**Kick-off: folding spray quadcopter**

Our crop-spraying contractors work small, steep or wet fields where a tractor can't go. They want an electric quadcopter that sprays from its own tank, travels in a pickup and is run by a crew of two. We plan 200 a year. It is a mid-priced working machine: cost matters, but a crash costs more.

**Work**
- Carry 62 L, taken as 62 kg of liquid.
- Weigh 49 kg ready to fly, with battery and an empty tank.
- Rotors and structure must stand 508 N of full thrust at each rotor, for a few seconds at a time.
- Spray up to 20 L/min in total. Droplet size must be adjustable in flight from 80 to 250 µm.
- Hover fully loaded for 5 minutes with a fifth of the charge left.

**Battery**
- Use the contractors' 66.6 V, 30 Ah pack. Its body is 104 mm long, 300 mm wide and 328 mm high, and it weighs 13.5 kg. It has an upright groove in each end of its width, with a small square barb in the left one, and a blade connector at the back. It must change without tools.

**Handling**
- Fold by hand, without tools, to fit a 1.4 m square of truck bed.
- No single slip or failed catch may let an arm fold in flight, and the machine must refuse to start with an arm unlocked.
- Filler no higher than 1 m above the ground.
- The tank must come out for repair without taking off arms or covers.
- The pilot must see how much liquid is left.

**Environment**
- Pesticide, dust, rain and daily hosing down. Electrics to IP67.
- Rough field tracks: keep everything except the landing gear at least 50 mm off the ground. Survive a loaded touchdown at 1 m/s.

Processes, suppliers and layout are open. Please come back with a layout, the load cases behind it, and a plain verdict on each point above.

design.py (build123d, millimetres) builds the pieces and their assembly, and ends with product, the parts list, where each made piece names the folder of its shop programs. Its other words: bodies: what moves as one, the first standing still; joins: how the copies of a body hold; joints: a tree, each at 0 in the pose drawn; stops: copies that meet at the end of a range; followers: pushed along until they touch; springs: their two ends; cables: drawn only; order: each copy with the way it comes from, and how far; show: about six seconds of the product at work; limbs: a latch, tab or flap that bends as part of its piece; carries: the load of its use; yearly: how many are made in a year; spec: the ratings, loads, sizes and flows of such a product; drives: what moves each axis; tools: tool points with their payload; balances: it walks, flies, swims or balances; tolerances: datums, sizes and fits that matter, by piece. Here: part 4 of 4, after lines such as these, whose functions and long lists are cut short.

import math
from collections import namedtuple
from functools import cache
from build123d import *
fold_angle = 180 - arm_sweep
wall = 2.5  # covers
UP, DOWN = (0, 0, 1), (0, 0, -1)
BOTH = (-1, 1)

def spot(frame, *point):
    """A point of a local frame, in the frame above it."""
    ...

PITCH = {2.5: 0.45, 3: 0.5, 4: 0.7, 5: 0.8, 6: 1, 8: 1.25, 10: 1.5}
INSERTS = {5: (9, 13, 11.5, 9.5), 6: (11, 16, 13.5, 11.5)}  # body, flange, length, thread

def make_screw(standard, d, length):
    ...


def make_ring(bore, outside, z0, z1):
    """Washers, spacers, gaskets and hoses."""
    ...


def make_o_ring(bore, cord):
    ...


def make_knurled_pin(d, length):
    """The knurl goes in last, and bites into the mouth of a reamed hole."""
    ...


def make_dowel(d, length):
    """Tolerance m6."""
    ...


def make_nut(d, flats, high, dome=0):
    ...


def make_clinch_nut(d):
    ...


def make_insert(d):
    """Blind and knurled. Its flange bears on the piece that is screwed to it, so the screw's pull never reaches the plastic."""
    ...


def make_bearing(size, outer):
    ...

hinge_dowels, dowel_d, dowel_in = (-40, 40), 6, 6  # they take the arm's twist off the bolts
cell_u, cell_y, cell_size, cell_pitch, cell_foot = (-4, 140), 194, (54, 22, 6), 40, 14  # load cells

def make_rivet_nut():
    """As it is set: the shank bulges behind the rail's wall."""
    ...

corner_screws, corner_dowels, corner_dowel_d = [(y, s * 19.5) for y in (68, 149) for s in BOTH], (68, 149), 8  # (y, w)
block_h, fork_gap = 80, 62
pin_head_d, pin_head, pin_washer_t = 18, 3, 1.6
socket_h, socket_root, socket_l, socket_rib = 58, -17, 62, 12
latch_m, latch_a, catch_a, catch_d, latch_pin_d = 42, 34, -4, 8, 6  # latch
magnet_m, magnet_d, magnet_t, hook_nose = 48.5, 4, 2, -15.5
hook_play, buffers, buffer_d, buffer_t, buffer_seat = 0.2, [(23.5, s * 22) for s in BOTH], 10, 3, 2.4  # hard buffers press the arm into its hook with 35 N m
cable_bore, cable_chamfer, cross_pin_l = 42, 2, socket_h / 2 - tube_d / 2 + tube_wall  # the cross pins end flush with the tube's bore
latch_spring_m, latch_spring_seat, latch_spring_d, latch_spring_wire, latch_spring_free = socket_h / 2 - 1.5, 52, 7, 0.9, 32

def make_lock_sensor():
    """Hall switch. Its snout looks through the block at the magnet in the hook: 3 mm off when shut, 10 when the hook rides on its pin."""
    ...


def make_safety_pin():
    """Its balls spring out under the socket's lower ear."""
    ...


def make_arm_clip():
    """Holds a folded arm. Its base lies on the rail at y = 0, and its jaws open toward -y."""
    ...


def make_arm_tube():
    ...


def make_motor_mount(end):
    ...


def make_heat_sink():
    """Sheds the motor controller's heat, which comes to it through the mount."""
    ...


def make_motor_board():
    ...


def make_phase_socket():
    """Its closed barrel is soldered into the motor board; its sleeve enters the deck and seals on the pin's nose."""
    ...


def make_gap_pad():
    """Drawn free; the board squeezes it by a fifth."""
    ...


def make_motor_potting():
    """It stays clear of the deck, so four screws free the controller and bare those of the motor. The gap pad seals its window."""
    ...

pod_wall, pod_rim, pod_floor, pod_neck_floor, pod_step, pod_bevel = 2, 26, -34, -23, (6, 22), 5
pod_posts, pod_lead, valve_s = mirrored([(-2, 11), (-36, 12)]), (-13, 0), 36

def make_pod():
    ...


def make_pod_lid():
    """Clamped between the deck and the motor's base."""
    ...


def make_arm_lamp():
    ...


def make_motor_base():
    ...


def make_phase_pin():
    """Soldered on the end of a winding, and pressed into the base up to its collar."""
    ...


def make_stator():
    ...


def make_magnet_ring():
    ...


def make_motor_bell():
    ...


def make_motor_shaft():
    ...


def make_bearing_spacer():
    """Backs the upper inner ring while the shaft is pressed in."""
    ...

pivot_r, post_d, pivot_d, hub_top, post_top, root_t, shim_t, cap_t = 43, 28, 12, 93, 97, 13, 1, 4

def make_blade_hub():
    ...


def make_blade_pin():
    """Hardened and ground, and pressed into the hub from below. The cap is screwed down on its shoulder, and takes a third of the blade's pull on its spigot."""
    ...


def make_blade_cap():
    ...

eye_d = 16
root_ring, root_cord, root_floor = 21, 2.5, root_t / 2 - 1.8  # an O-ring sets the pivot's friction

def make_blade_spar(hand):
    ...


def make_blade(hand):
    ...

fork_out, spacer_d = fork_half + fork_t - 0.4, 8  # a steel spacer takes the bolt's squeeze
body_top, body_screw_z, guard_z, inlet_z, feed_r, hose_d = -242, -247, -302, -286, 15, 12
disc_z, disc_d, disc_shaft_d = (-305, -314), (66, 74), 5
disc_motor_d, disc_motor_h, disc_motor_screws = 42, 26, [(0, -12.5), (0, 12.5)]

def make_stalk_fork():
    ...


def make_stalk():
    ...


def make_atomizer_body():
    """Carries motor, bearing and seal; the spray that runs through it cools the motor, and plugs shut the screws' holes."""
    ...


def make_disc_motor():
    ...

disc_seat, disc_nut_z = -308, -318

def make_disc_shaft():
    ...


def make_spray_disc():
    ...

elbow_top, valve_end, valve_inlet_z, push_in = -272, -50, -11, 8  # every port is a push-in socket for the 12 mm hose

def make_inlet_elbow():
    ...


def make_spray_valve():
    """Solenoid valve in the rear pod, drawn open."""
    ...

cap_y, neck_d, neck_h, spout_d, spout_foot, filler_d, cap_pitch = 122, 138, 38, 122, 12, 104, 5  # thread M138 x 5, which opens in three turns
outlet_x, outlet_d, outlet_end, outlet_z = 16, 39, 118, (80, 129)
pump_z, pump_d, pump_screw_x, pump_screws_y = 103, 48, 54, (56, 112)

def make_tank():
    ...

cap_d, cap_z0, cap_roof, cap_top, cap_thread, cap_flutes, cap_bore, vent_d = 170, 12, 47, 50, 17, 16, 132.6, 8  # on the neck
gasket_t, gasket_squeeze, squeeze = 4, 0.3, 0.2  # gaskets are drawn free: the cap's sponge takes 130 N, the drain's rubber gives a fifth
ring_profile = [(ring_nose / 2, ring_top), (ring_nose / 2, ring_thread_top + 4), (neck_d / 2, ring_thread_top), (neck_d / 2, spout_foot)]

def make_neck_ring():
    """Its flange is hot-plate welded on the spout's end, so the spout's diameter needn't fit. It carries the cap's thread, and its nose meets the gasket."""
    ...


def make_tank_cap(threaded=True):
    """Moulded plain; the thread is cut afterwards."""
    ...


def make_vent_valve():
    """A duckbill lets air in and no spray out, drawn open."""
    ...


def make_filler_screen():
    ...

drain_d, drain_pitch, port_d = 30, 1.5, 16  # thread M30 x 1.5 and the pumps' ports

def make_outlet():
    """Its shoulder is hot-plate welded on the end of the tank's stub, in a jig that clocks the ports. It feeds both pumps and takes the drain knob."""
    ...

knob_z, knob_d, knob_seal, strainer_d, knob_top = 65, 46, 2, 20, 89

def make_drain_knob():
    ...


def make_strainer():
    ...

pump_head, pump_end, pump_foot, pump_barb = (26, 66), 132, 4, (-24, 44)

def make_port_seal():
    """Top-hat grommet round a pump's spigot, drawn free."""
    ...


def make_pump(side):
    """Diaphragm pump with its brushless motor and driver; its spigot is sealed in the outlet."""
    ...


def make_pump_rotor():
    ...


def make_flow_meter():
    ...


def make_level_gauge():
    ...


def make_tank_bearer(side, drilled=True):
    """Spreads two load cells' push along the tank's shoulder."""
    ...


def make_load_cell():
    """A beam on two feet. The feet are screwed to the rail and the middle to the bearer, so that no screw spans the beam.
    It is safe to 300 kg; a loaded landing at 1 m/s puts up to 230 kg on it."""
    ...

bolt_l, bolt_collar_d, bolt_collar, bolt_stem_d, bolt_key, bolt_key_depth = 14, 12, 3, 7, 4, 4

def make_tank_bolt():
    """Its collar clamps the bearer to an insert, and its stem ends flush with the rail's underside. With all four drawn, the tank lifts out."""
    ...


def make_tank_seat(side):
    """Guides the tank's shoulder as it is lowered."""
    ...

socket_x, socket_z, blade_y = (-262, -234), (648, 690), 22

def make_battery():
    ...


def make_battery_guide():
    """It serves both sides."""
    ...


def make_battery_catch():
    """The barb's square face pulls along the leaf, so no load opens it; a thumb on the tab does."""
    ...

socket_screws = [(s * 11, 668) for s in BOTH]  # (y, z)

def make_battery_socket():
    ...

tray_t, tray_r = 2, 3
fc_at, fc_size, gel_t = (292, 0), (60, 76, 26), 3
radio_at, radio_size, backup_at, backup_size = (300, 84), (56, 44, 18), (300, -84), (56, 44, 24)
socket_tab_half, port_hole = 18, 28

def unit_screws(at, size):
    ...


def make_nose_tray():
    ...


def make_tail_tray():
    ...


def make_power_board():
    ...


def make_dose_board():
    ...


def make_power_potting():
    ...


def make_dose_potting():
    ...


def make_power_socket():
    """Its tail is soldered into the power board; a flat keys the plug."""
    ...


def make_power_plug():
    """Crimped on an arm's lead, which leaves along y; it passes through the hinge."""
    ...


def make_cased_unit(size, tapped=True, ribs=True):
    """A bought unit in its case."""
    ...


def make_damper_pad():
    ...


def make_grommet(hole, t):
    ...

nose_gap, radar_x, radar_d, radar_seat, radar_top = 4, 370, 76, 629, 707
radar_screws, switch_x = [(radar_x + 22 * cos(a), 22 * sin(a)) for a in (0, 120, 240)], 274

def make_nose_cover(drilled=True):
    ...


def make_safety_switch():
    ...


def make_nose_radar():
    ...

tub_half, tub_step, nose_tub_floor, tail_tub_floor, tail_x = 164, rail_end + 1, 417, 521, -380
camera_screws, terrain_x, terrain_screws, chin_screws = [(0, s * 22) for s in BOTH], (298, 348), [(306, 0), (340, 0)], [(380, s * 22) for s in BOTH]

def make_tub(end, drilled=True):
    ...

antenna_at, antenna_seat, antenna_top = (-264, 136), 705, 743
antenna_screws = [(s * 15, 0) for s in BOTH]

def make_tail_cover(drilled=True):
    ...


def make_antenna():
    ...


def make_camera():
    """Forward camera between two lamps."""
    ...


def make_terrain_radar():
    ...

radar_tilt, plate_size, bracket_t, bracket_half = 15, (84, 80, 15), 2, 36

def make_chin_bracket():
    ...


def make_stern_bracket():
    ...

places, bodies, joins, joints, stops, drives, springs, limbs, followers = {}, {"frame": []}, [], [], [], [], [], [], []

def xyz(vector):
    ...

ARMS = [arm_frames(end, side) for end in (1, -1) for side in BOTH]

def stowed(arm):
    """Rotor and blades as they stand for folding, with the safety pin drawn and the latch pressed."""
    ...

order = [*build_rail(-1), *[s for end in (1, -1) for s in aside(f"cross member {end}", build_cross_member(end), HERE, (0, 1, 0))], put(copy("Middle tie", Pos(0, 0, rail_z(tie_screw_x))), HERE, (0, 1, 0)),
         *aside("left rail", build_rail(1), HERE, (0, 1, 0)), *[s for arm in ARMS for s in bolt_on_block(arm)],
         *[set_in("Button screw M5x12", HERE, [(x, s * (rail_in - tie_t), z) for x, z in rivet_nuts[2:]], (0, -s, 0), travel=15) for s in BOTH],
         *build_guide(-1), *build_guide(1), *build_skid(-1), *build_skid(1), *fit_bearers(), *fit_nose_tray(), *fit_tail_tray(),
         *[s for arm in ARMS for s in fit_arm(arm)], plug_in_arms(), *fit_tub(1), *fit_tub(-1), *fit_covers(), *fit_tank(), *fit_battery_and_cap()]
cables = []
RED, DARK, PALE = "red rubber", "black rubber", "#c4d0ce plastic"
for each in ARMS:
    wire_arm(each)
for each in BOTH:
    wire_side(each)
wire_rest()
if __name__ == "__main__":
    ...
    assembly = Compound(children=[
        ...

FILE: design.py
        *[at * make_ring(latch_spring_d - 2 * latch_spring_wire, latch_spring_d, 0, latch_spring_seat - latch_spring_m) for at in places["Latch spring"]],  # Latch spring
        *[at * make_arm_clip() for at in places["Arm clip"]],  # Arm clip
        *[at * make_motor_mount(1) for at in places["Front motor mount"]],  # Front motor mount
        *[at * make_motor_mount(-1) for at in places["Rear motor mount"]],  # Rear motor mount
        *[at * make_heat_sink() for at in places["Heat sink"]],  # Heat sink
        *[at * make_motor_board() for at in places["Motor board"]],  # Motor board
        *[at * make_pod() for at in places["Pod"]],  # Pod
        *[at * make_pod_lid() for at in places["Pod lid"]],  # Pod lid
        *[at * make_motor_base() for at in places["Motor base"]],  # Motor base
        *[at * make_motor_bell() for at in places["Motor bell"]],  # Motor bell
        *[at * make_motor_shaft() for at in places["Motor shaft"]],  # Motor shaft
        *[at * make_bearing_spacer() for at in places["Bearing spacer"]],  # Bearing spacer
        *[at * make_blade_hub() for at in places["Blade hub"]],  # Blade hub
        *[at * make_blade_pin() for at in places["Blade pin"]],  # Blade pin
        *[at * make_blade_cap() for at in places["Blade cap"]],  # Blade cap
        *[at * make_blade(1) for at in places["CCW blade"]],  # CCW blade
        *[at * make_blade(-1) for at in places["CW blade"]],  # CW blade
        *[at * make_blade_spar(1) for at in places["CCW blade spar"]],  # CCW blade spar
        *[at * make_blade_spar(-1) for at in places["CW blade spar"]],  # CW blade spar
        *[at * make_stalk_fork() for at in places["Stalk fork"]],  # Stalk fork
        *[at * make_stalk() for at in places["Stalk"]],  # Stalk
        *[at * make_atomizer_body() for at in places["Atomizer body"]],  # Atomizer body
        *[at * make_spray_disc() for at in places["Spray disc"]],  # Spray disc
        *[at * make_tank() for at in places["Tank"]],  # Tank
        *[at * make_neck_ring() for at in places["Neck ring"]],  # Neck ring
        *[at * make_tank_cap() for at in places["Tank cap"]],  # Tank cap
        *[at * make_outlet() for at in places["Outlet"]],  # Outlet
        *[at * make_drain_knob() for at in places["Drain knob"]],  # Drain knob
        *[at * make_tank_seat(-1) for at in places["Right tank seat"]],  # Right tank seat
        *[at * make_tank_seat(1) for at in places["Left tank seat"]],  # Left tank seat
        *[at * make_tank_bearer(-1) for at in places["Right tank bearer"]],  # Right tank bearer
        *[at * make_tank_bearer(1) for at in places["Left tank bearer"]],  # Left tank bearer
        *[at * make_tank_bolt() for at in places["Tank bolt"]],  # Tank bolt
        *[at * make_battery_guide() for at in places["Battery guide"]],  # Battery guide
        *[at * make_battery_catch() for at in places["Battery catch"]],  # Battery catch
        *[at * make_nose_tray() for at in places["Nose tray"]],  # Nose tray
        *[at * make_tail_tray() for at in places["Tail tray"]],  # Tail tray
        *[at * make_power_board() for at in places["Power board"]],  # Power board
        *[at * make_dose_board() for at in places["Dose board"]],  # Dose board
        *[at * make_nose_cover() for at in places["Nose cover"]],  # Nose cover
        *[at * make_tub(1) for at in places["Nose tub"]],  # Nose tub
        *[at * make_tail_cover() for at in places["Tail cover"]],  # Tail cover
        *[at * make_tub(-1) for at in places["Tail tub"]],  # Tail tub
        *[at * make_chin_bracket() for at in places["Chin bracket"]],  # Chin bracket
        *[at * make_stern_bracket() for at in places["Stern bracket"]],  # Stern bracket
        *[at * make_arm_tube() for at in places["Arm tube"]],  # Arm tube
        *[at * make_stator() for at in places["Stator"]],  # Stator
        *[at * make_magnet_ring() for at in places["Magnet ring"]],  # Magnet ring
        *[at * make_bearing("6003", True) for at in places["Bearing 6003 outer ring"]],  # Bearing 6003 outer ring
        *[at * make_bearing("6003", False) for at in places["Bearing 6003 inner ring"]],  # Bearing 6003 inner ring
        *[at * make_bearing("625", True) for at in places["Bearing 625 outer ring"]],  # Bearing 625 outer ring
        *[at * make_bearing("625", False) for at in places["Bearing 625 inner ring"]],  # Bearing 625 inner ring
        *[at * make_ring(pivot_d + 0.2, post_d - 1, 0, shim_t) for at in places["Blade washer"]],  # Blade washer
        *[at * make_ring(pivot_d, eye_d + 0.08, -root_t / 2, root_t / 2) for at in places["Blade bush"]],  # Blade bush
        *[at * make_ring(0, magnet_d, 0, magnet_t) for at in places["Latch magnet"]],  # Latch magnet
        *[at * make_safety_pin() for at in places["Safety pin"]],  # Safety pin
        *[at * make_motor_potting() for at in places["Motor potting"]],  # Motor potting
        *[at * make_power_potting() for at in places["Power potting"]],  # Power potting
        *[at * make_dose_potting() for at in places["Dose potting"]],  # Dose potting
        *[at * make_power_socket() for at in places["Power socket"]],  # Power socket
        *[at * make_power_plug() for at in places["Power plug"]],  # Power plug
        *[at * make_o_ring(root_ring, root_cord) for at in places["Pivot O-ring"]],  # Pivot O-ring
        *[at * make_ring(0, buffer_d, 0, buffer_t) for at in places["Hinge buffer"]],  # Hinge buffer
        *[at * make_phase_pin() for at in places["Phase pin"]],  # Phase pin
        *[at * make_phase_socket() for at in places["Phase socket"]],  # Phase socket
        *[at * make_ring(0, 7.6, -8, 0) for at in places["Sealing plug"]],  # Sealing plug
        *[at * make_port_seal() for at in places["Port seal"]],  # Port seal
        *[at * make_vent_valve() for at in places["Vent valve"]],  # Vent valve
        *[at * make_ring(6.2, spacer_d, 0, 2 * fork_out) for at in places["Stalk spacer"]],  # Stalk spacer
        *[at * make_gap_pad() for at in places["Gap pad"]],  # Gap pad
        *[at * make_arm_lamp() for at in places["Arm lamp"]],  # Arm lamp
        *[at * make_lock_sensor() for at in places["Lock sensor"]],  # Lock sensor
        *[at * make_disc_motor() for at in places["Disc motor"]],  # Disc motor
        *[at * make_disc_shaft() for at in places["Disc motor shaft"]],  # Disc motor shaft
        *[at * make_ring(disc_shaft_d + 0.04, 16.15, 0, 5) for at in places["Shaft seal"]],  # Shaft seal
        *[at * make_inlet_elbow() for at in places["Inlet elbow"]],  # Inlet elbow
        *[at * make_ring(8, hose_d, elbow_top - push_in, valve_end + push_in) for at in places["Stalk hose"]],  # Stalk hose
        *[at * make_spray_valve() for at in places["Spray valve"]],  # Spray valve
        *[at * make_pump(-1) for at in places["Right pump"]],  # Right pump
        *[at * make_pump_rotor() for at in places["Right pump rotor"]],  # Right pump rotor
        *[at * make_pump(1) for at in places["Left pump"]],  # Left pump
        *[at * make_pump_rotor() for at in places["Left pump rotor"]],  # Left pump rotor
        *[at * make_flow_meter() for at in places["Flow meter"]],  # Flow meter
        *[at * make_level_gauge() for at in places["Level gauge"]],  # Level gauge
        *[at * make_load_cell() for at in places["Load cell"]],  # Load cell
        *[at * make_filler_screen() for at in places["Filler screen"]],  # Filler screen
        *[at * make_strainer() for at in places["Strainer"]],  # Strainer
        *[at * make_ring(118, cap_bore + 0.3, 0, gasket_t) for at in places["Cap gasket"]],  # Cap gasket
        *[at * make_ring(drain_d + 0.2, 38, 0, knob_seal / (1 - squeeze)) for at in places["Drain gasket"]],  # Drain gasket
        *[at * make_battery() for at in places["Battery"]],  # Battery
        *[at * make_battery_socket() for at in places["Battery socket"]],  # Battery socket
        *[at * make_cased_unit(fc_size, False) for at in places["Flight controller"]],  # Flight controller
        *[at * make_damper_pad() for at in places["Damper pad"]],  # Damper pad
        *[at * make_cased_unit(radio_size) for at in places["Radio"]],  # Radio
        *[at * make_cased_unit(backup_size) for at in places["Backup battery"]],  # Backup battery
        *[at * make_nose_radar() for at in places["Nose radar"]],  # Nose radar
        *[at * make_cased_unit(plate_size, ribs=False) for at in places["Plate radar"]],  # Plate radar
        *[at * make_terrain_radar() for at in places["Terrain radar"]],  # Terrain radar
        *[at * make_camera() for at in places["Camera"]],  # Camera
        *[at * make_antenna() for at in places["RTK antenna"]],  # RTK antenna
        *[at * make_safety_switch() for at in places["Safety switch"]],  # Safety switch
        *[at * make_grommet(8, wall + bracket_t) for at in places["Chin grommet"]],  # Chin grommet
        *[at * make_grommet(port_hole, tray_t) for at in places["Grommet"]],  # Grommet
        *[at * make_rivet_nut() for at in places["Rivet nut"]],  # Rivet nut
        *[at * make_knurled_pin(catch_d, block_h) for at in places["Catch pin"]],  # Catch pin
        *[at * make_knurled_pin(latch_pin_d, 2 * socket_rib) for at in places["Latch pin"]],  # Latch pin
        *[at * make_knurled_pin(6, cross_pin_l) for at in places["Cross pin"]],  # Cross pin
        *[at * make_dowel(dowel_d, 14) for at in places["Dowel 6x14"]],  # Dowel 6x14
        *[at * make_dowel(corner_dowel_d, 12) for at in places["Dowel 8x12"]],  # Dowel 8x12
        *[at * make_ring(6.4, pin_head_d, 0, pin_washer_t) for at in places["Wide washer M6"]],  # Wide washer M6
        *[at * make_insert(6) for at in places["Insert M6"]],  # Insert M6
        *[at * make_insert(5) for at in places["Insert M5"]],  # Insert M5
        *[at * make_clinch_nut(4) for at in places["Clinch nut M4"]],  # Clinch nut M4
        *[at * make_ring(3, 4.2, 0, 12) for at in places["Standoff M3x12"]],  # Standoff M3x12
        *[at * make_ring(3, 4.2, 0, 10) for at in places["Standoff M3x10"]],  # Standoff M3x10
        *[at * make_ring(10.5, 20, 0, 2) for at in places["Washer M10"]],  # Washer M10
        *[at * make_nut(6, 10, 7) for at in places["Lock nut M6"]],  # Lock nut M6
        *[at * make_nut(4, 7, 3.2, 8) for at in places["Dome nut M4"]],  # Dome nut M4
        *[at * make_nut(16, 24, 8) for at in places["Valve nut"]],  # Valve nut
        *[at * make_screw("ISO7380", 3, 8) for at in places["Button screw M3x8"]],  # Button screw M3x8
        *[at * make_screw("ISO7380", 3, 12) for at in places["Button screw M3x12"]],  # Button screw M3x12
        *[at * make_screw("ISO7380", 4, 8) for at in places["Button screw M4x8"]],  # Button screw M4x8
        *[at * make_screw("ISO7380", 5, 10) for at in places["Button screw M5x10"]],  # Button screw M5x10
        *[at * make_screw("ISO7380", 5, 12) for at in places["Button screw M5x12"]],  # Button screw M5x12
        *[at * make_screw("ISO7380", 6, 10) for at in places["Button screw M6x10"]],  # Button screw M6x10
        *[at * make_screw("ISO7380", 6, 16) for at in places["Button screw M6x16"]],  # Button screw M6x16
        *[at * make_screw("ISO7380", 6, 40) for at in places["Button screw M6x40"]],  # Button screw M6x40
        *[at * make_screw("ISO7380", 6, 45) for at in places["Button screw M6x45"]],  # Button screw M6x45
        *[at * make_screw("ISO7380", 6, 55) for at in places["Button screw M6x55"]],  # Button screw M6x55
        *[at * make_screw("ISO7380", 10, 16) for at in places["Button screw M10x16"]],  # Button screw M10x16
        *[at * make_screw("ISO4762", 3, 16) for at in places["Cap screw M3x16"]],  # Cap screw M3x16
        *[at * make_screw("ISO4762", 4, 10) for at in places["Cap screw M4x10"]],  # Cap screw M4x10
        *[at * make_screw("ISO4762", 5, 20) for at in places["Cap screw M5x20"]],  # Cap screw M5x20
        *[at * make_screw("ISO4762", 5, 25) for at in places["Cap screw M5x25"]],  # Cap screw M5x25
        *[at * make_screw("ISO10642", 5, 8) for at in places["Sunk screw M5x8"]],  # Sunk screw M5x8
        *[at * make_screw("ISO4762", 6, 25) for at in places["Cap screw M6x25"]],  # Cap screw M6x25
        *[at * make_screw("ISO4762", 6, 60) for at in places["Cap screw M6x60"]],  # Cap screw M6x60
        *[at * make_screw("ISO10642", 5, 16) for at in places["Sunk screw M5x16"]],  # Sunk screw M5x16
        *[at * make_screw("FLAT", 6, 10) for at in places["Flat screw M6x10"]],  # Flat screw M6x10
        *[at * make_screw("TAPPING", 2.9, 9.5) for at in places["Tapping screw 2.9x9.5"]],  # Tapping screw 2.9x9.5
        *[at * make_screw("TAPPING", 4.2, 13) for at in places["Tapping screw 4.2x13"]],  # Tapping screw 4.2x13
    ])


def made(folder, material, finish, **more):
    return {"folder": folder, "material": material, "finish": finish, **more}


def bought(name, grams=None, finish=None, **more):
    return {key: value for key, value in {"bought": name, "grams": grams, "finish": finish, **more}.items() if value}


def thread(male, d, pitch, start, end):
    return {"male": male, "d": d, "pitch": pitch, "from": xyz(start), "to": xyz(end)}


def sockets(d, points, toward, depth):
    return [thread(False, d, PITCH[d], p, Vector(p) + Vector(toward) * depth) for p in points]


def unit_threads(size):
    return sockets(4, [(*p, 0) for p in unit_screws((0, 0), size)], UP, 8)


def neck_thread(male):
    return thread(male, neck_d, cap_pitch, (0, 0, cap_thread), (0, 0, ring_profile[2][1]))


def drain_thread(male):
    return thread(male, drain_d, drain_pitch, (0, 0, outlet_z[0] + 2), (0, 0, knob_top - 1))


ALU, SHEET, NYLON, ACETAL = "aluminium 6061-T6", "aluminium 5052-H32", "PA6-GF30", "acetal (POM)"
CARBON_NYLON = "PA6-CF30"
ANODISED, BLACK, BLACK_PLASTIC, GREY = "#1c1c1e anodised", "#1c1c1e paint", "#1c1c1e plastic", "#8a8a8c plastic"
MOTOR = "frameless outrunner motor 124 x 37, potted 110 x 28 stator with 24 slots, ring with 28 magnets, 55 rpm/V, 66.6 V 5200 W"
RESIN = "polyurethane potting resin, poured"
DISC_MOTOR = "brushless motor 42 x 26 with driver, 66.6 V 250 W, 15000 rpm"
PUMP = "diaphragm pump 66.6 V 150 W, 12 L/min, FKM, with brushless motor and driver, "
pieces = {
    "Right rail": made("right_rail", "aluminium 6063-T6", "#38383a paint"),
    "Left rail": made("left_rail", "aluminium 6063-T6", "#38383a paint"),
    "Rail plug": made("rail_plug", ALU, "aluminium"),
    "Cross member": made("cross_member", SHEET, BLACK),
    "Corner bracket": made("corner_bracket", ALU, ANODISED),
    "Middle tie": made("middle_tie", SHEET, BLACK),
    "Right leg socket": made("right_leg_socket", ALU, ANODISED),
    "Left leg socket": made("left_leg_socket", ALU, ANODISED),
    "Skid": made("skid", ALU, BLACK),
    "Hinge block": made("hinge_block", ALU, ANODISED),
    "Arm socket": made("arm_socket", ALU, ANODISED),
    "Hinge pin": made("hinge_pin", "stainless steel 420", "stainless steel"),
    "Hinge bush": made("hinge_bush", "phosphor bronze", "bronze"),
    "Latch": made("latch", "aluminium 7075-T6", ANODISED),
    "Latch spring": made("latch_spring", "stainless steel 304", "stainless steel"),
    "Arm clip": made("arm_clip", NYLON, "#2a2a2c plastic"),
    "Front motor mount": made("front_motor_mount", ALU, ANODISED),
    "Rear motor mount": made("rear_motor_mount", ALU, ANODISED),
    "Heat sink": made("heat_sink", "aluminium 6063-T6", ANODISED),
    "Motor board": made("motor_board", "FR4", "green"),
    "Pod": made("pod", NYLON, BLACK_PLASTIC),
    "Pod lid": made("pod_lid", NYLON, BLACK_PLASTIC),
    "Motor base": made("motor_base", ALU, ANODISED),
    "Motor bell": made("motor_bell", ALU, ANODISED),
    "Motor shaft": made("motor_shaft", "stainless steel 303", "stainless steel"),
    "Bearing spacer": made("bearing_spacer", "stainless steel 303", "stainless steel"),
    "Blade hub": made("blade_hub", "aluminium 7075-T6", ANODISED),
    "Blade pin": made("blade_pin", "stainless steel 420", "stainless steel"),
    "Blade cap": made("blade_cap", "aluminium 7075-T6", ANODISED),
    "CCW blade": made("ccw_blade", CARBON_NYLON, "#3a3a3c plastic"),
    "CW blade": made("cw_blade", CARBON_NYLON, "#3a3a3c plastic"),
    "CCW blade spar": made("ccw_blade_spar", CARBON_NYLON, "#3a3a3c plastic"),
    "CW blade spar": made("cw_blade_spar", CARBON_NYLON, "#3a3a3c plastic"),
    "Stalk fork": made("stalk_fork", NYLON, BLACK_PLASTIC),
    "Stalk": made("stalk", NYLON, BLACK_PLASTIC),
    "Atomizer body": made("atomizer_body", ALU, ANODISED),

    "Spray disc": made("spray_disc", ACETAL, BLACK_PLASTIC),
    "Tank": made("tank", "HDPE", "#e4e4e4 plastic"),
    "Neck ring": made("neck_ring", "HDPE", "#a8a8a8 plastic", threads=[neck_thread(True)]),
    "Tank cap": made("tank_cap", "PP", BLACK_PLASTIC, threads=[neck_thread(False)]),
    "Outlet": made("outlet", "HDPE", BLACK_PLASTIC, threads=[drain_thread(False)]),
    "Drain knob": made("drain_knob", "PP", BLACK_PLASTIC, threads=[drain_thread(True)]),
    "Right tank seat": made("right_tank_seat", SHEET, "#48484a paint"),
    "Left tank seat": made("left_tank_seat", SHEET, "#48484a paint"),
    "Right tank bearer": made("right_tank_bearer", SHEET, "aluminium"),
    "Left tank bearer": made("left_tank_bearer", SHEET, "aluminium"),
    "Tank bolt": made("tank_bolt", "stainless steel 303", "stainless steel", threads=[thread(True, 6, PITCH[6], (0, 0, 2), (0, 0, bolt_l))]),
    "Battery guide": made("battery_guide", ACETAL, "#38383a plastic"),
    "Battery catch": made("battery_catch", "stainless spring steel 301", "stainless steel", flexible=True),
    "Nose tray": made("nose_tray", SHEET, "#48484a paint"),
    "Tail tray": made("tail_tray", SHEET, "#828284 paint"),
    "Power board": made("power_board", "FR4", "green"),
    "Dose board": made("dose_board", "FR4", "green"),
    "Nose cover": made("nose_cover", "ASA", GREY),
    "Nose tub": made("nose_tub", "ASA", GREY),
    "Tail cover": made("tail_cover", "ASA", GREY),
    "Tail tub": made("tail_tub", "ASA", GREY),
    "Chin bracket": made("chin_bracket", SHEET, "#333335 paint"),
    "Stern bracket": made("stern_bracket", SHEET, "#333335 paint"),
    "Arm tube": bought("woven carbon tube 50 x 46, cut and drilled, ends ground to 49.94", 320, "#303032 plastic", material="carbon fibre"),
    "Stator": bought(MOTOR, 1270, "copper"),
    "Magnet ring": bought(MOTOR, 440, "blackened steel"),
    "Bearing 6003 outer ring": bought("BEARING 6003"),
    "Bearing 6003 inner ring": bought("BEARING 6003"),
    "Bearing 625 outer ring": bought("BEARING 625"),
    "Bearing 625 inner ring": bought("BEARING 625"),
    "Blade washer": bought("acetal washer 12 x 27 x 1", 0.7, "#505050 plastic", material=ACETAL),
    "Blade bush": bought("solid bronze bush with graphite plugs 12 x 16 x 13, 100 MPa", 9, "bronze", material="phosphor bronze"),
    "Latch magnet": bought("nickel-plated neodymium magnet 4 x 2", 0.2, "nickel"),
    "Safety pin": bought("stainless ball-lock pin 5 x 24 on a lanyard", 9, "stainless steel", material="stainless steel 420"),
    "Motor potting": bought(RESIN, 60, BLACK_PLASTIC, material="TPU"),
    "Power potting": bought(RESIN + " round the power board", 120, BLACK_PLASTIC, material="TPU"),
    "Dose potting": bought("clear " + RESIN + " round the dose board", 70, "clear", material="TPU"),
    "Power socket": bought("keyed single-pole board socket, 5.7 mm pin, 120 A, 200 A for 10 s, IP67", 8, BLACK_PLASTIC),
    "Power plug": bought("keyed locking angle plug for a 5.7 mm pin, 120 A, 200 A for 10 s, IP67", 14, "#d9601c plastic"),
    "Pivot O-ring": bought("ORING 21x2.5", finish="black rubber", material="rubber FKM"),
    "Hinge buffer": bought("self-adhesive polyurethane buffer 10 x 3, 90 Shore A", 0.3, "black rubber", material="TPU"),
    "Phase pin": bought("insulated 5 mm bullet pin, 120 A, 200 A for 10 s, IP67", 4, "brass"),
    "Phase socket": bought("closed board socket for a 5 mm bullet pin, with sealing sleeve, 120 A, 200 A for 10 s, IP67", 1.5, BLACK_PLASTIC),
    "Sealing plug": bought("FKM plug 7.6 x 8 for a 6.5 mm hole", 0.6, "black rubber", material="rubber FKM"),
    "Port seal": bought("FKM top-hat grommet for a 13 mm spigot in a 16 mm hole", 2, "black rubber", material="rubber FKM"),
    "Vent valve": bought("FKM duckbill valve for an 8 mm hole", 1, "black rubber", material="rubber FKM"),
    "Stalk spacer": bought("stainless tube 8 x 0.9, cut to 50.4", 8, "stainless steel", material="stainless steel 304"),
    "Gap pad": bought("self-adhesive thermal pad 67 x 30 x 1, 6 W/m K", 6, "grey rubber", material="silicone"),
    "Arm lamp": bought("LED navigation lamp 12 V 2 W", 22, BLACK_PLASTIC),
    "Lock sensor": bought("Hall switch 12 V, 15 mT, potted", 8, BLACK_PLASTIC),
    "Disc motor": bought(DISC_MOTOR, 95, "blackened steel", threads=sockets(3, [(*p, body_top) for p in disc_motor_screws], UP, 7)),
    "Disc motor shaft": bought(DISC_MOTOR, 45, "stainless steel", threads=[thread(True, 4, PITCH[4], (0, 0, disc_nut_z + 0.5), (0, 0, disc_nut_z - 4))]),
    "Shaft seal": bought("FKM lip seal 5 x 16 x 5", 2, "black rubber", material="rubber FKM"),
    "Inlet elbow": bought("push-in swivel elbow M10 for 12 mm hose", 14, BLACK_PLASTIC, threads=[thread(True, 10, PITCH[10], (25, 0, inlet_z), (19, 0, inlet_z))]),
    "Stalk hose": bought("polyurethane hose 12 x 8", 18, PALE, material="TPU", tube=hose_d),
    "Spray valve": bought("solenoid valve 12 V 5 W, FKM, 8 mm bore", 70, BLACK_PLASTIC, threads=[thread(True, 16, 1.5, (valve_s, 0, pod_floor), (valve_s, 0, valve_end))]),
    "Right pump": bought(PUMP + "right-hand", 480, BLACK_PLASTIC),
    "Right pump rotor": bought(PUMP + "right-hand", 150, "steel"),
    "Left pump": bought(PUMP + "left-hand", 480, BLACK_PLASTIC),
    "Left pump rotor": bought(PUMP + "left-hand", 150, "steel"),
    "Flow meter": bought("two-channel electromagnetic flow meter 12 V, 1 to 15 L/min", 260, BLACK_PLASTIC),
    "Level gauge": bought("capacitive level sensor 12 V", 15, BLACK_PLASTIC),
    "Load cell": bought("double-ended beam load cell 200 kg, 54 x 22 x 6, IP67", 39, "stainless steel", material="stainless steel 420", threads=sockets(5, [(0, 0, cell_size[2])], DOWN, cell_size[2] - 1)),
    "Filler screen": bought("basket strainer 102 x 93, PP with 30 mesh", 50, "white plastic", material="PP"),
    "Strainer": bought("filter cartridge 20 x 37, PP with 50 mesh", 5, "blue plastic", material="PP"),
    "Cap gasket": bought("closed-cell FKM sponge gasket 118 x 133 x 4", 4, "black rubber", material="foam"),
    "Drain gasket": bought("flat FKM gasket 30 x 38 x 2.5", 2, "black rubber", material="rubber FKM"),
    "Battery": bought("smart lithium battery 18S 66.6 V 30 Ah, with protection board, thermistor, fuse and power switch", 13500, "#bdbdbd plastic"),
    "Battery socket": bought("floating blade connector 100 V 300 A, 650 A for 5 s, two poles with CAN", 160, BLACK_PLASTIC, threads=sockets(4, [(socket_x[0], y, z) for y, z in socket_screws], (1, 0, 0), 10)),
    "Flight controller": bought("flight controller 12 V 5 W, two inertial sensors, barometer, CAN", 130, "aluminium"),
    "Damper pad": bought("self-adhesive foam damping pad 56 x 72 x 3", 4, "grey rubber", material="foam"),
    "Radio": bought("2.4 GHz control and video link 12 V 4 W", 60, BLACK_PLASTIC, threads=unit_threads(radio_size)),
    "Backup battery": bought("backup module 12 V with protection board and thermistor", 90, BLACK_PLASTIC, threads=unit_threads(backup_size)),
    "Nose radar": bought("360 degree millimetre-wave radar 12 V 8 W", 300, "#6b6b6d plastic", threads=sockets(4, [(x - radar_x, y, radar_seat) for x, y in radar_screws], UP, 8)),
    "Plate radar": bought("millimetre-wave obstacle radar 12 V 3 W", 110, "#333335 plastic", threads=unit_threads(plate_size)),
    "Terrain radar": bought("terrain radar 12 V 2 W", 85, "#333335 plastic", threads=sockets(4, [(*p, nose_tub_floor) for p in terrain_screws], DOWN, 8)),
    "Camera": bought("camera with two LED lamps 12 V 6 W", 40, BLACK_PLASTIC, threads=sockets(4, [(*p, 0) for p in camera_screws], UP, 6.5)),
    "RTK antenna": bought("RTK satellite module with helix antenna 12 V 1 W", 55, GREY, threads=sockets(4, [(*p, antenna_seat) for p in antenna_screws], UP, 8)),
    "Safety switch": bought("sealed push button 12 mm, motor stop", 6, BLACK_PLASTIC),
    "Chin grommet": bought("rubber grommet for an 8 mm hole", 1, "black rubber", material="rubber EPDM"),
    "Grommet": bought("rubber grommet for a 28 mm hole", 5, "black rubber", material="rubber EPDM"),
    "Rivet nut": bought("flush knurled rivet nut M5", 2, "stainless steel", set=True, threads=sockets(5, [(0, 0, 0)], DOWN, 11)),
    "Catch pin": bought("dowel pin 8 x 80, knurled at one end", 31, "stainless steel", material="stainless steel 420"),
    "Latch pin": bought("dowel pin 6 x 24, knurled at one end", 5, "stainless steel", material="stainless steel 420"),
    "Cross pin": bought("dowel pin 6 x 6, knurled at one end", 1.3, "stainless steel", material="stainless steel 420"),
    "Dowel 6x14": bought("dowel pin ISO 8734 6 m6 x 14", 3, "stainless steel", material="stainless steel 420"),
    "Dowel 8x12": bought("dowel pin ISO 8734 8 m6 x 12", 4.6, "stainless steel", material="stainless steel 420"),
    "Wide washer M6": bought("washer ISO 7093 6.4 x 18 x 1.6", 2.8, "stainless steel", material="stainless steel 304"),
    "Insert M6": bought("blind flanged mould-in insert M6, 11 x 13.5, flange 16", 9, "brass", material="brass C360", threads=sockets(6, [(0, 0, 0)], UP, INSERTS[6][3])),
    "Insert M5": bought("blind flanged mould-in insert M5, 9 x 11.5, flange 13", 5, "brass", material="brass C360", threads=sockets(5, [(0, 0, 0)], UP, INSERTS[5][3])),
    "Clinch nut M4": bought("CLINCH M4"),
    "Standoff M3x12": bought("STANDOFF M3x12"),
    "Standoff M3x10": bought("STANDOFF M3x10"),
    "Washer M10": bought("ISO7089 M10"),
    "Lock nut M6": bought("ISO7040 M6"),
    "Dome nut M4": bought("DIN1587 M4"),
    "Valve nut": bought("ISO4035 M16x1.5", finish="stainless steel", material="stainless steel 304"),
    "Button screw M3x8": bought("ISO7380 M3x8", finish="blackened steel"),
    "Button screw M3x12": bought("ISO7380 M3x12", finish="blackened steel"),
    "Button screw M4x8": bought("ISO7380 M4x8"),
    "Button screw M5x10": bought("ISO7380 M5x10", finish="blackened steel"),
    "Button screw M5x12": bought("ISO7380 M5x12", finish="blackened steel"),
    "Button screw M6x10": bought("ISO7380 M6x10", finish="blackened steel"),
    "Button screw M6x16": bought("ISO7380 M6x16", finish="blackened steel"),
    "Button screw M6x40": bought("ISO7380 M6x40", finish="blackened steel"),
    "Button screw M6x45": bought("ISO7380 M6x45", finish="blackened steel"),
    "Button screw M6x55": bought("ISO7380 M6x55", finish="blackened steel"),
    "Button screw M10x16": bought("ISO7380 M10x16", finish="blackened steel"),
    "Cap screw M3x16": bought("ISO4762 M3x16", finish="blackened steel"),
    "Cap screw M4x10": bought("ISO4762 M4x10", finish="blackened steel"),
    "Cap screw M5x20": bought("ISO4762 M5x20", finish="blackened steel"),
    "Cap screw M5x25": bought("ISO4762 M5x25", finish="blackened steel"),
    "Sunk screw M5x8": bought("ISO10642 M5x8", finish="stainless steel", material="stainless steel 304"),
    "Cap screw M6x25": bought("ISO4762 M6x25", finish="blackened steel"),
    "Cap screw M6x60": bought("ISO4762 M6x60", finish="blackened steel"),
    "Sunk screw M5x16": bought("ISO10642 M5x16", finish="blackened steel"),
    "Flat screw M6x10": bought("ultra-low head screw M6 x 10, head 14 x 1.5", 3.8, "blackened steel", material="bolt steel 23MnB4", threads=[thread(True, 6, PITCH[6], (0, 0, 0), (0, 0, -10))]),
    "Tapping screw 2.9x9.5": bought("TAPPING 2.9x9.5", finish="blackened steel"),
    "Tapping screw 4.2x13": bought("TAPPING 4.2x13", finish="blackened steel"),
}

folded = {joint: angle for arm in ARMS for joint, angle in stowed(arm).items()}
show = [{"move": {d["joint"]: 1440 + folded.get(d["joint"], 0) for d in drives}, "seconds": 3, "steady": True},
        {"move": {joint: angle for joint, angle in folded.items() if "blade" in joint or "pin" in joint}, "seconds": 0.8},
        {"move": {joint: angle for joint, angle in folded.items() if "latch" in joint}, "seconds": 0.3},
        *[{"move": {arm.name + " arm": fold_angle for arm in pair}, "seconds": 1.3} for pair in (ARMS[:2], ARMS[2:])]]
flows = [*[{"of": "water", "bar": 0.1, "in": [outlet_x, 0, outlet_end + 1], "out": [pump_barb[0] + 2, s * pump_barb[1], pump_z], "bore": 7} for s in BOTH],
         *[{"of": "water", "bar": 2, "in": xyz(spot(arm.motor, valve_s - 22, 0, valve_inlet_z)), "out": xyz(spot(arm.motor, feed_r, 0, guard_z + 2)), "bore": 6} for arm in ARMS[2:]]]
full_thrust = 508  # newtons a rotor, 1.75 times the loaded hover
product = {
    "name": "Folding 62 L spray quadcopter", "yearly": 200, "pieces": pieces, "bodies": bodies, "joins": joins, "joints": joints, "stops": stops, "springs": springs,
    "limbs": limbs, "followers": followers, "drives": drives, "cables": cables, "order": order, "show": show, "balances": True,
    "tools": [{"on": "Tank-1", "at": [60, 0, 520], "payload_kg": 62}],
    "carries": [{"on": ["Tank-1"], "newtons": 610}],
    "tolerances": {"together": [["Cross member", "Corner bracket"]]},
    # The covers shed water, and tubs and pods have drain holes; the IP67 enclosures are the potted boards and stators, the sealed plugs and the bought units
    "spec": {"grams": 49000, "volts": 66.6, "ip": 67, "flows": flows, "loads": [{"on": f"Blade hub-{k + 1}", "newtons": full_thrust, "way": UP} for k in range(len(ARMS))]},
}
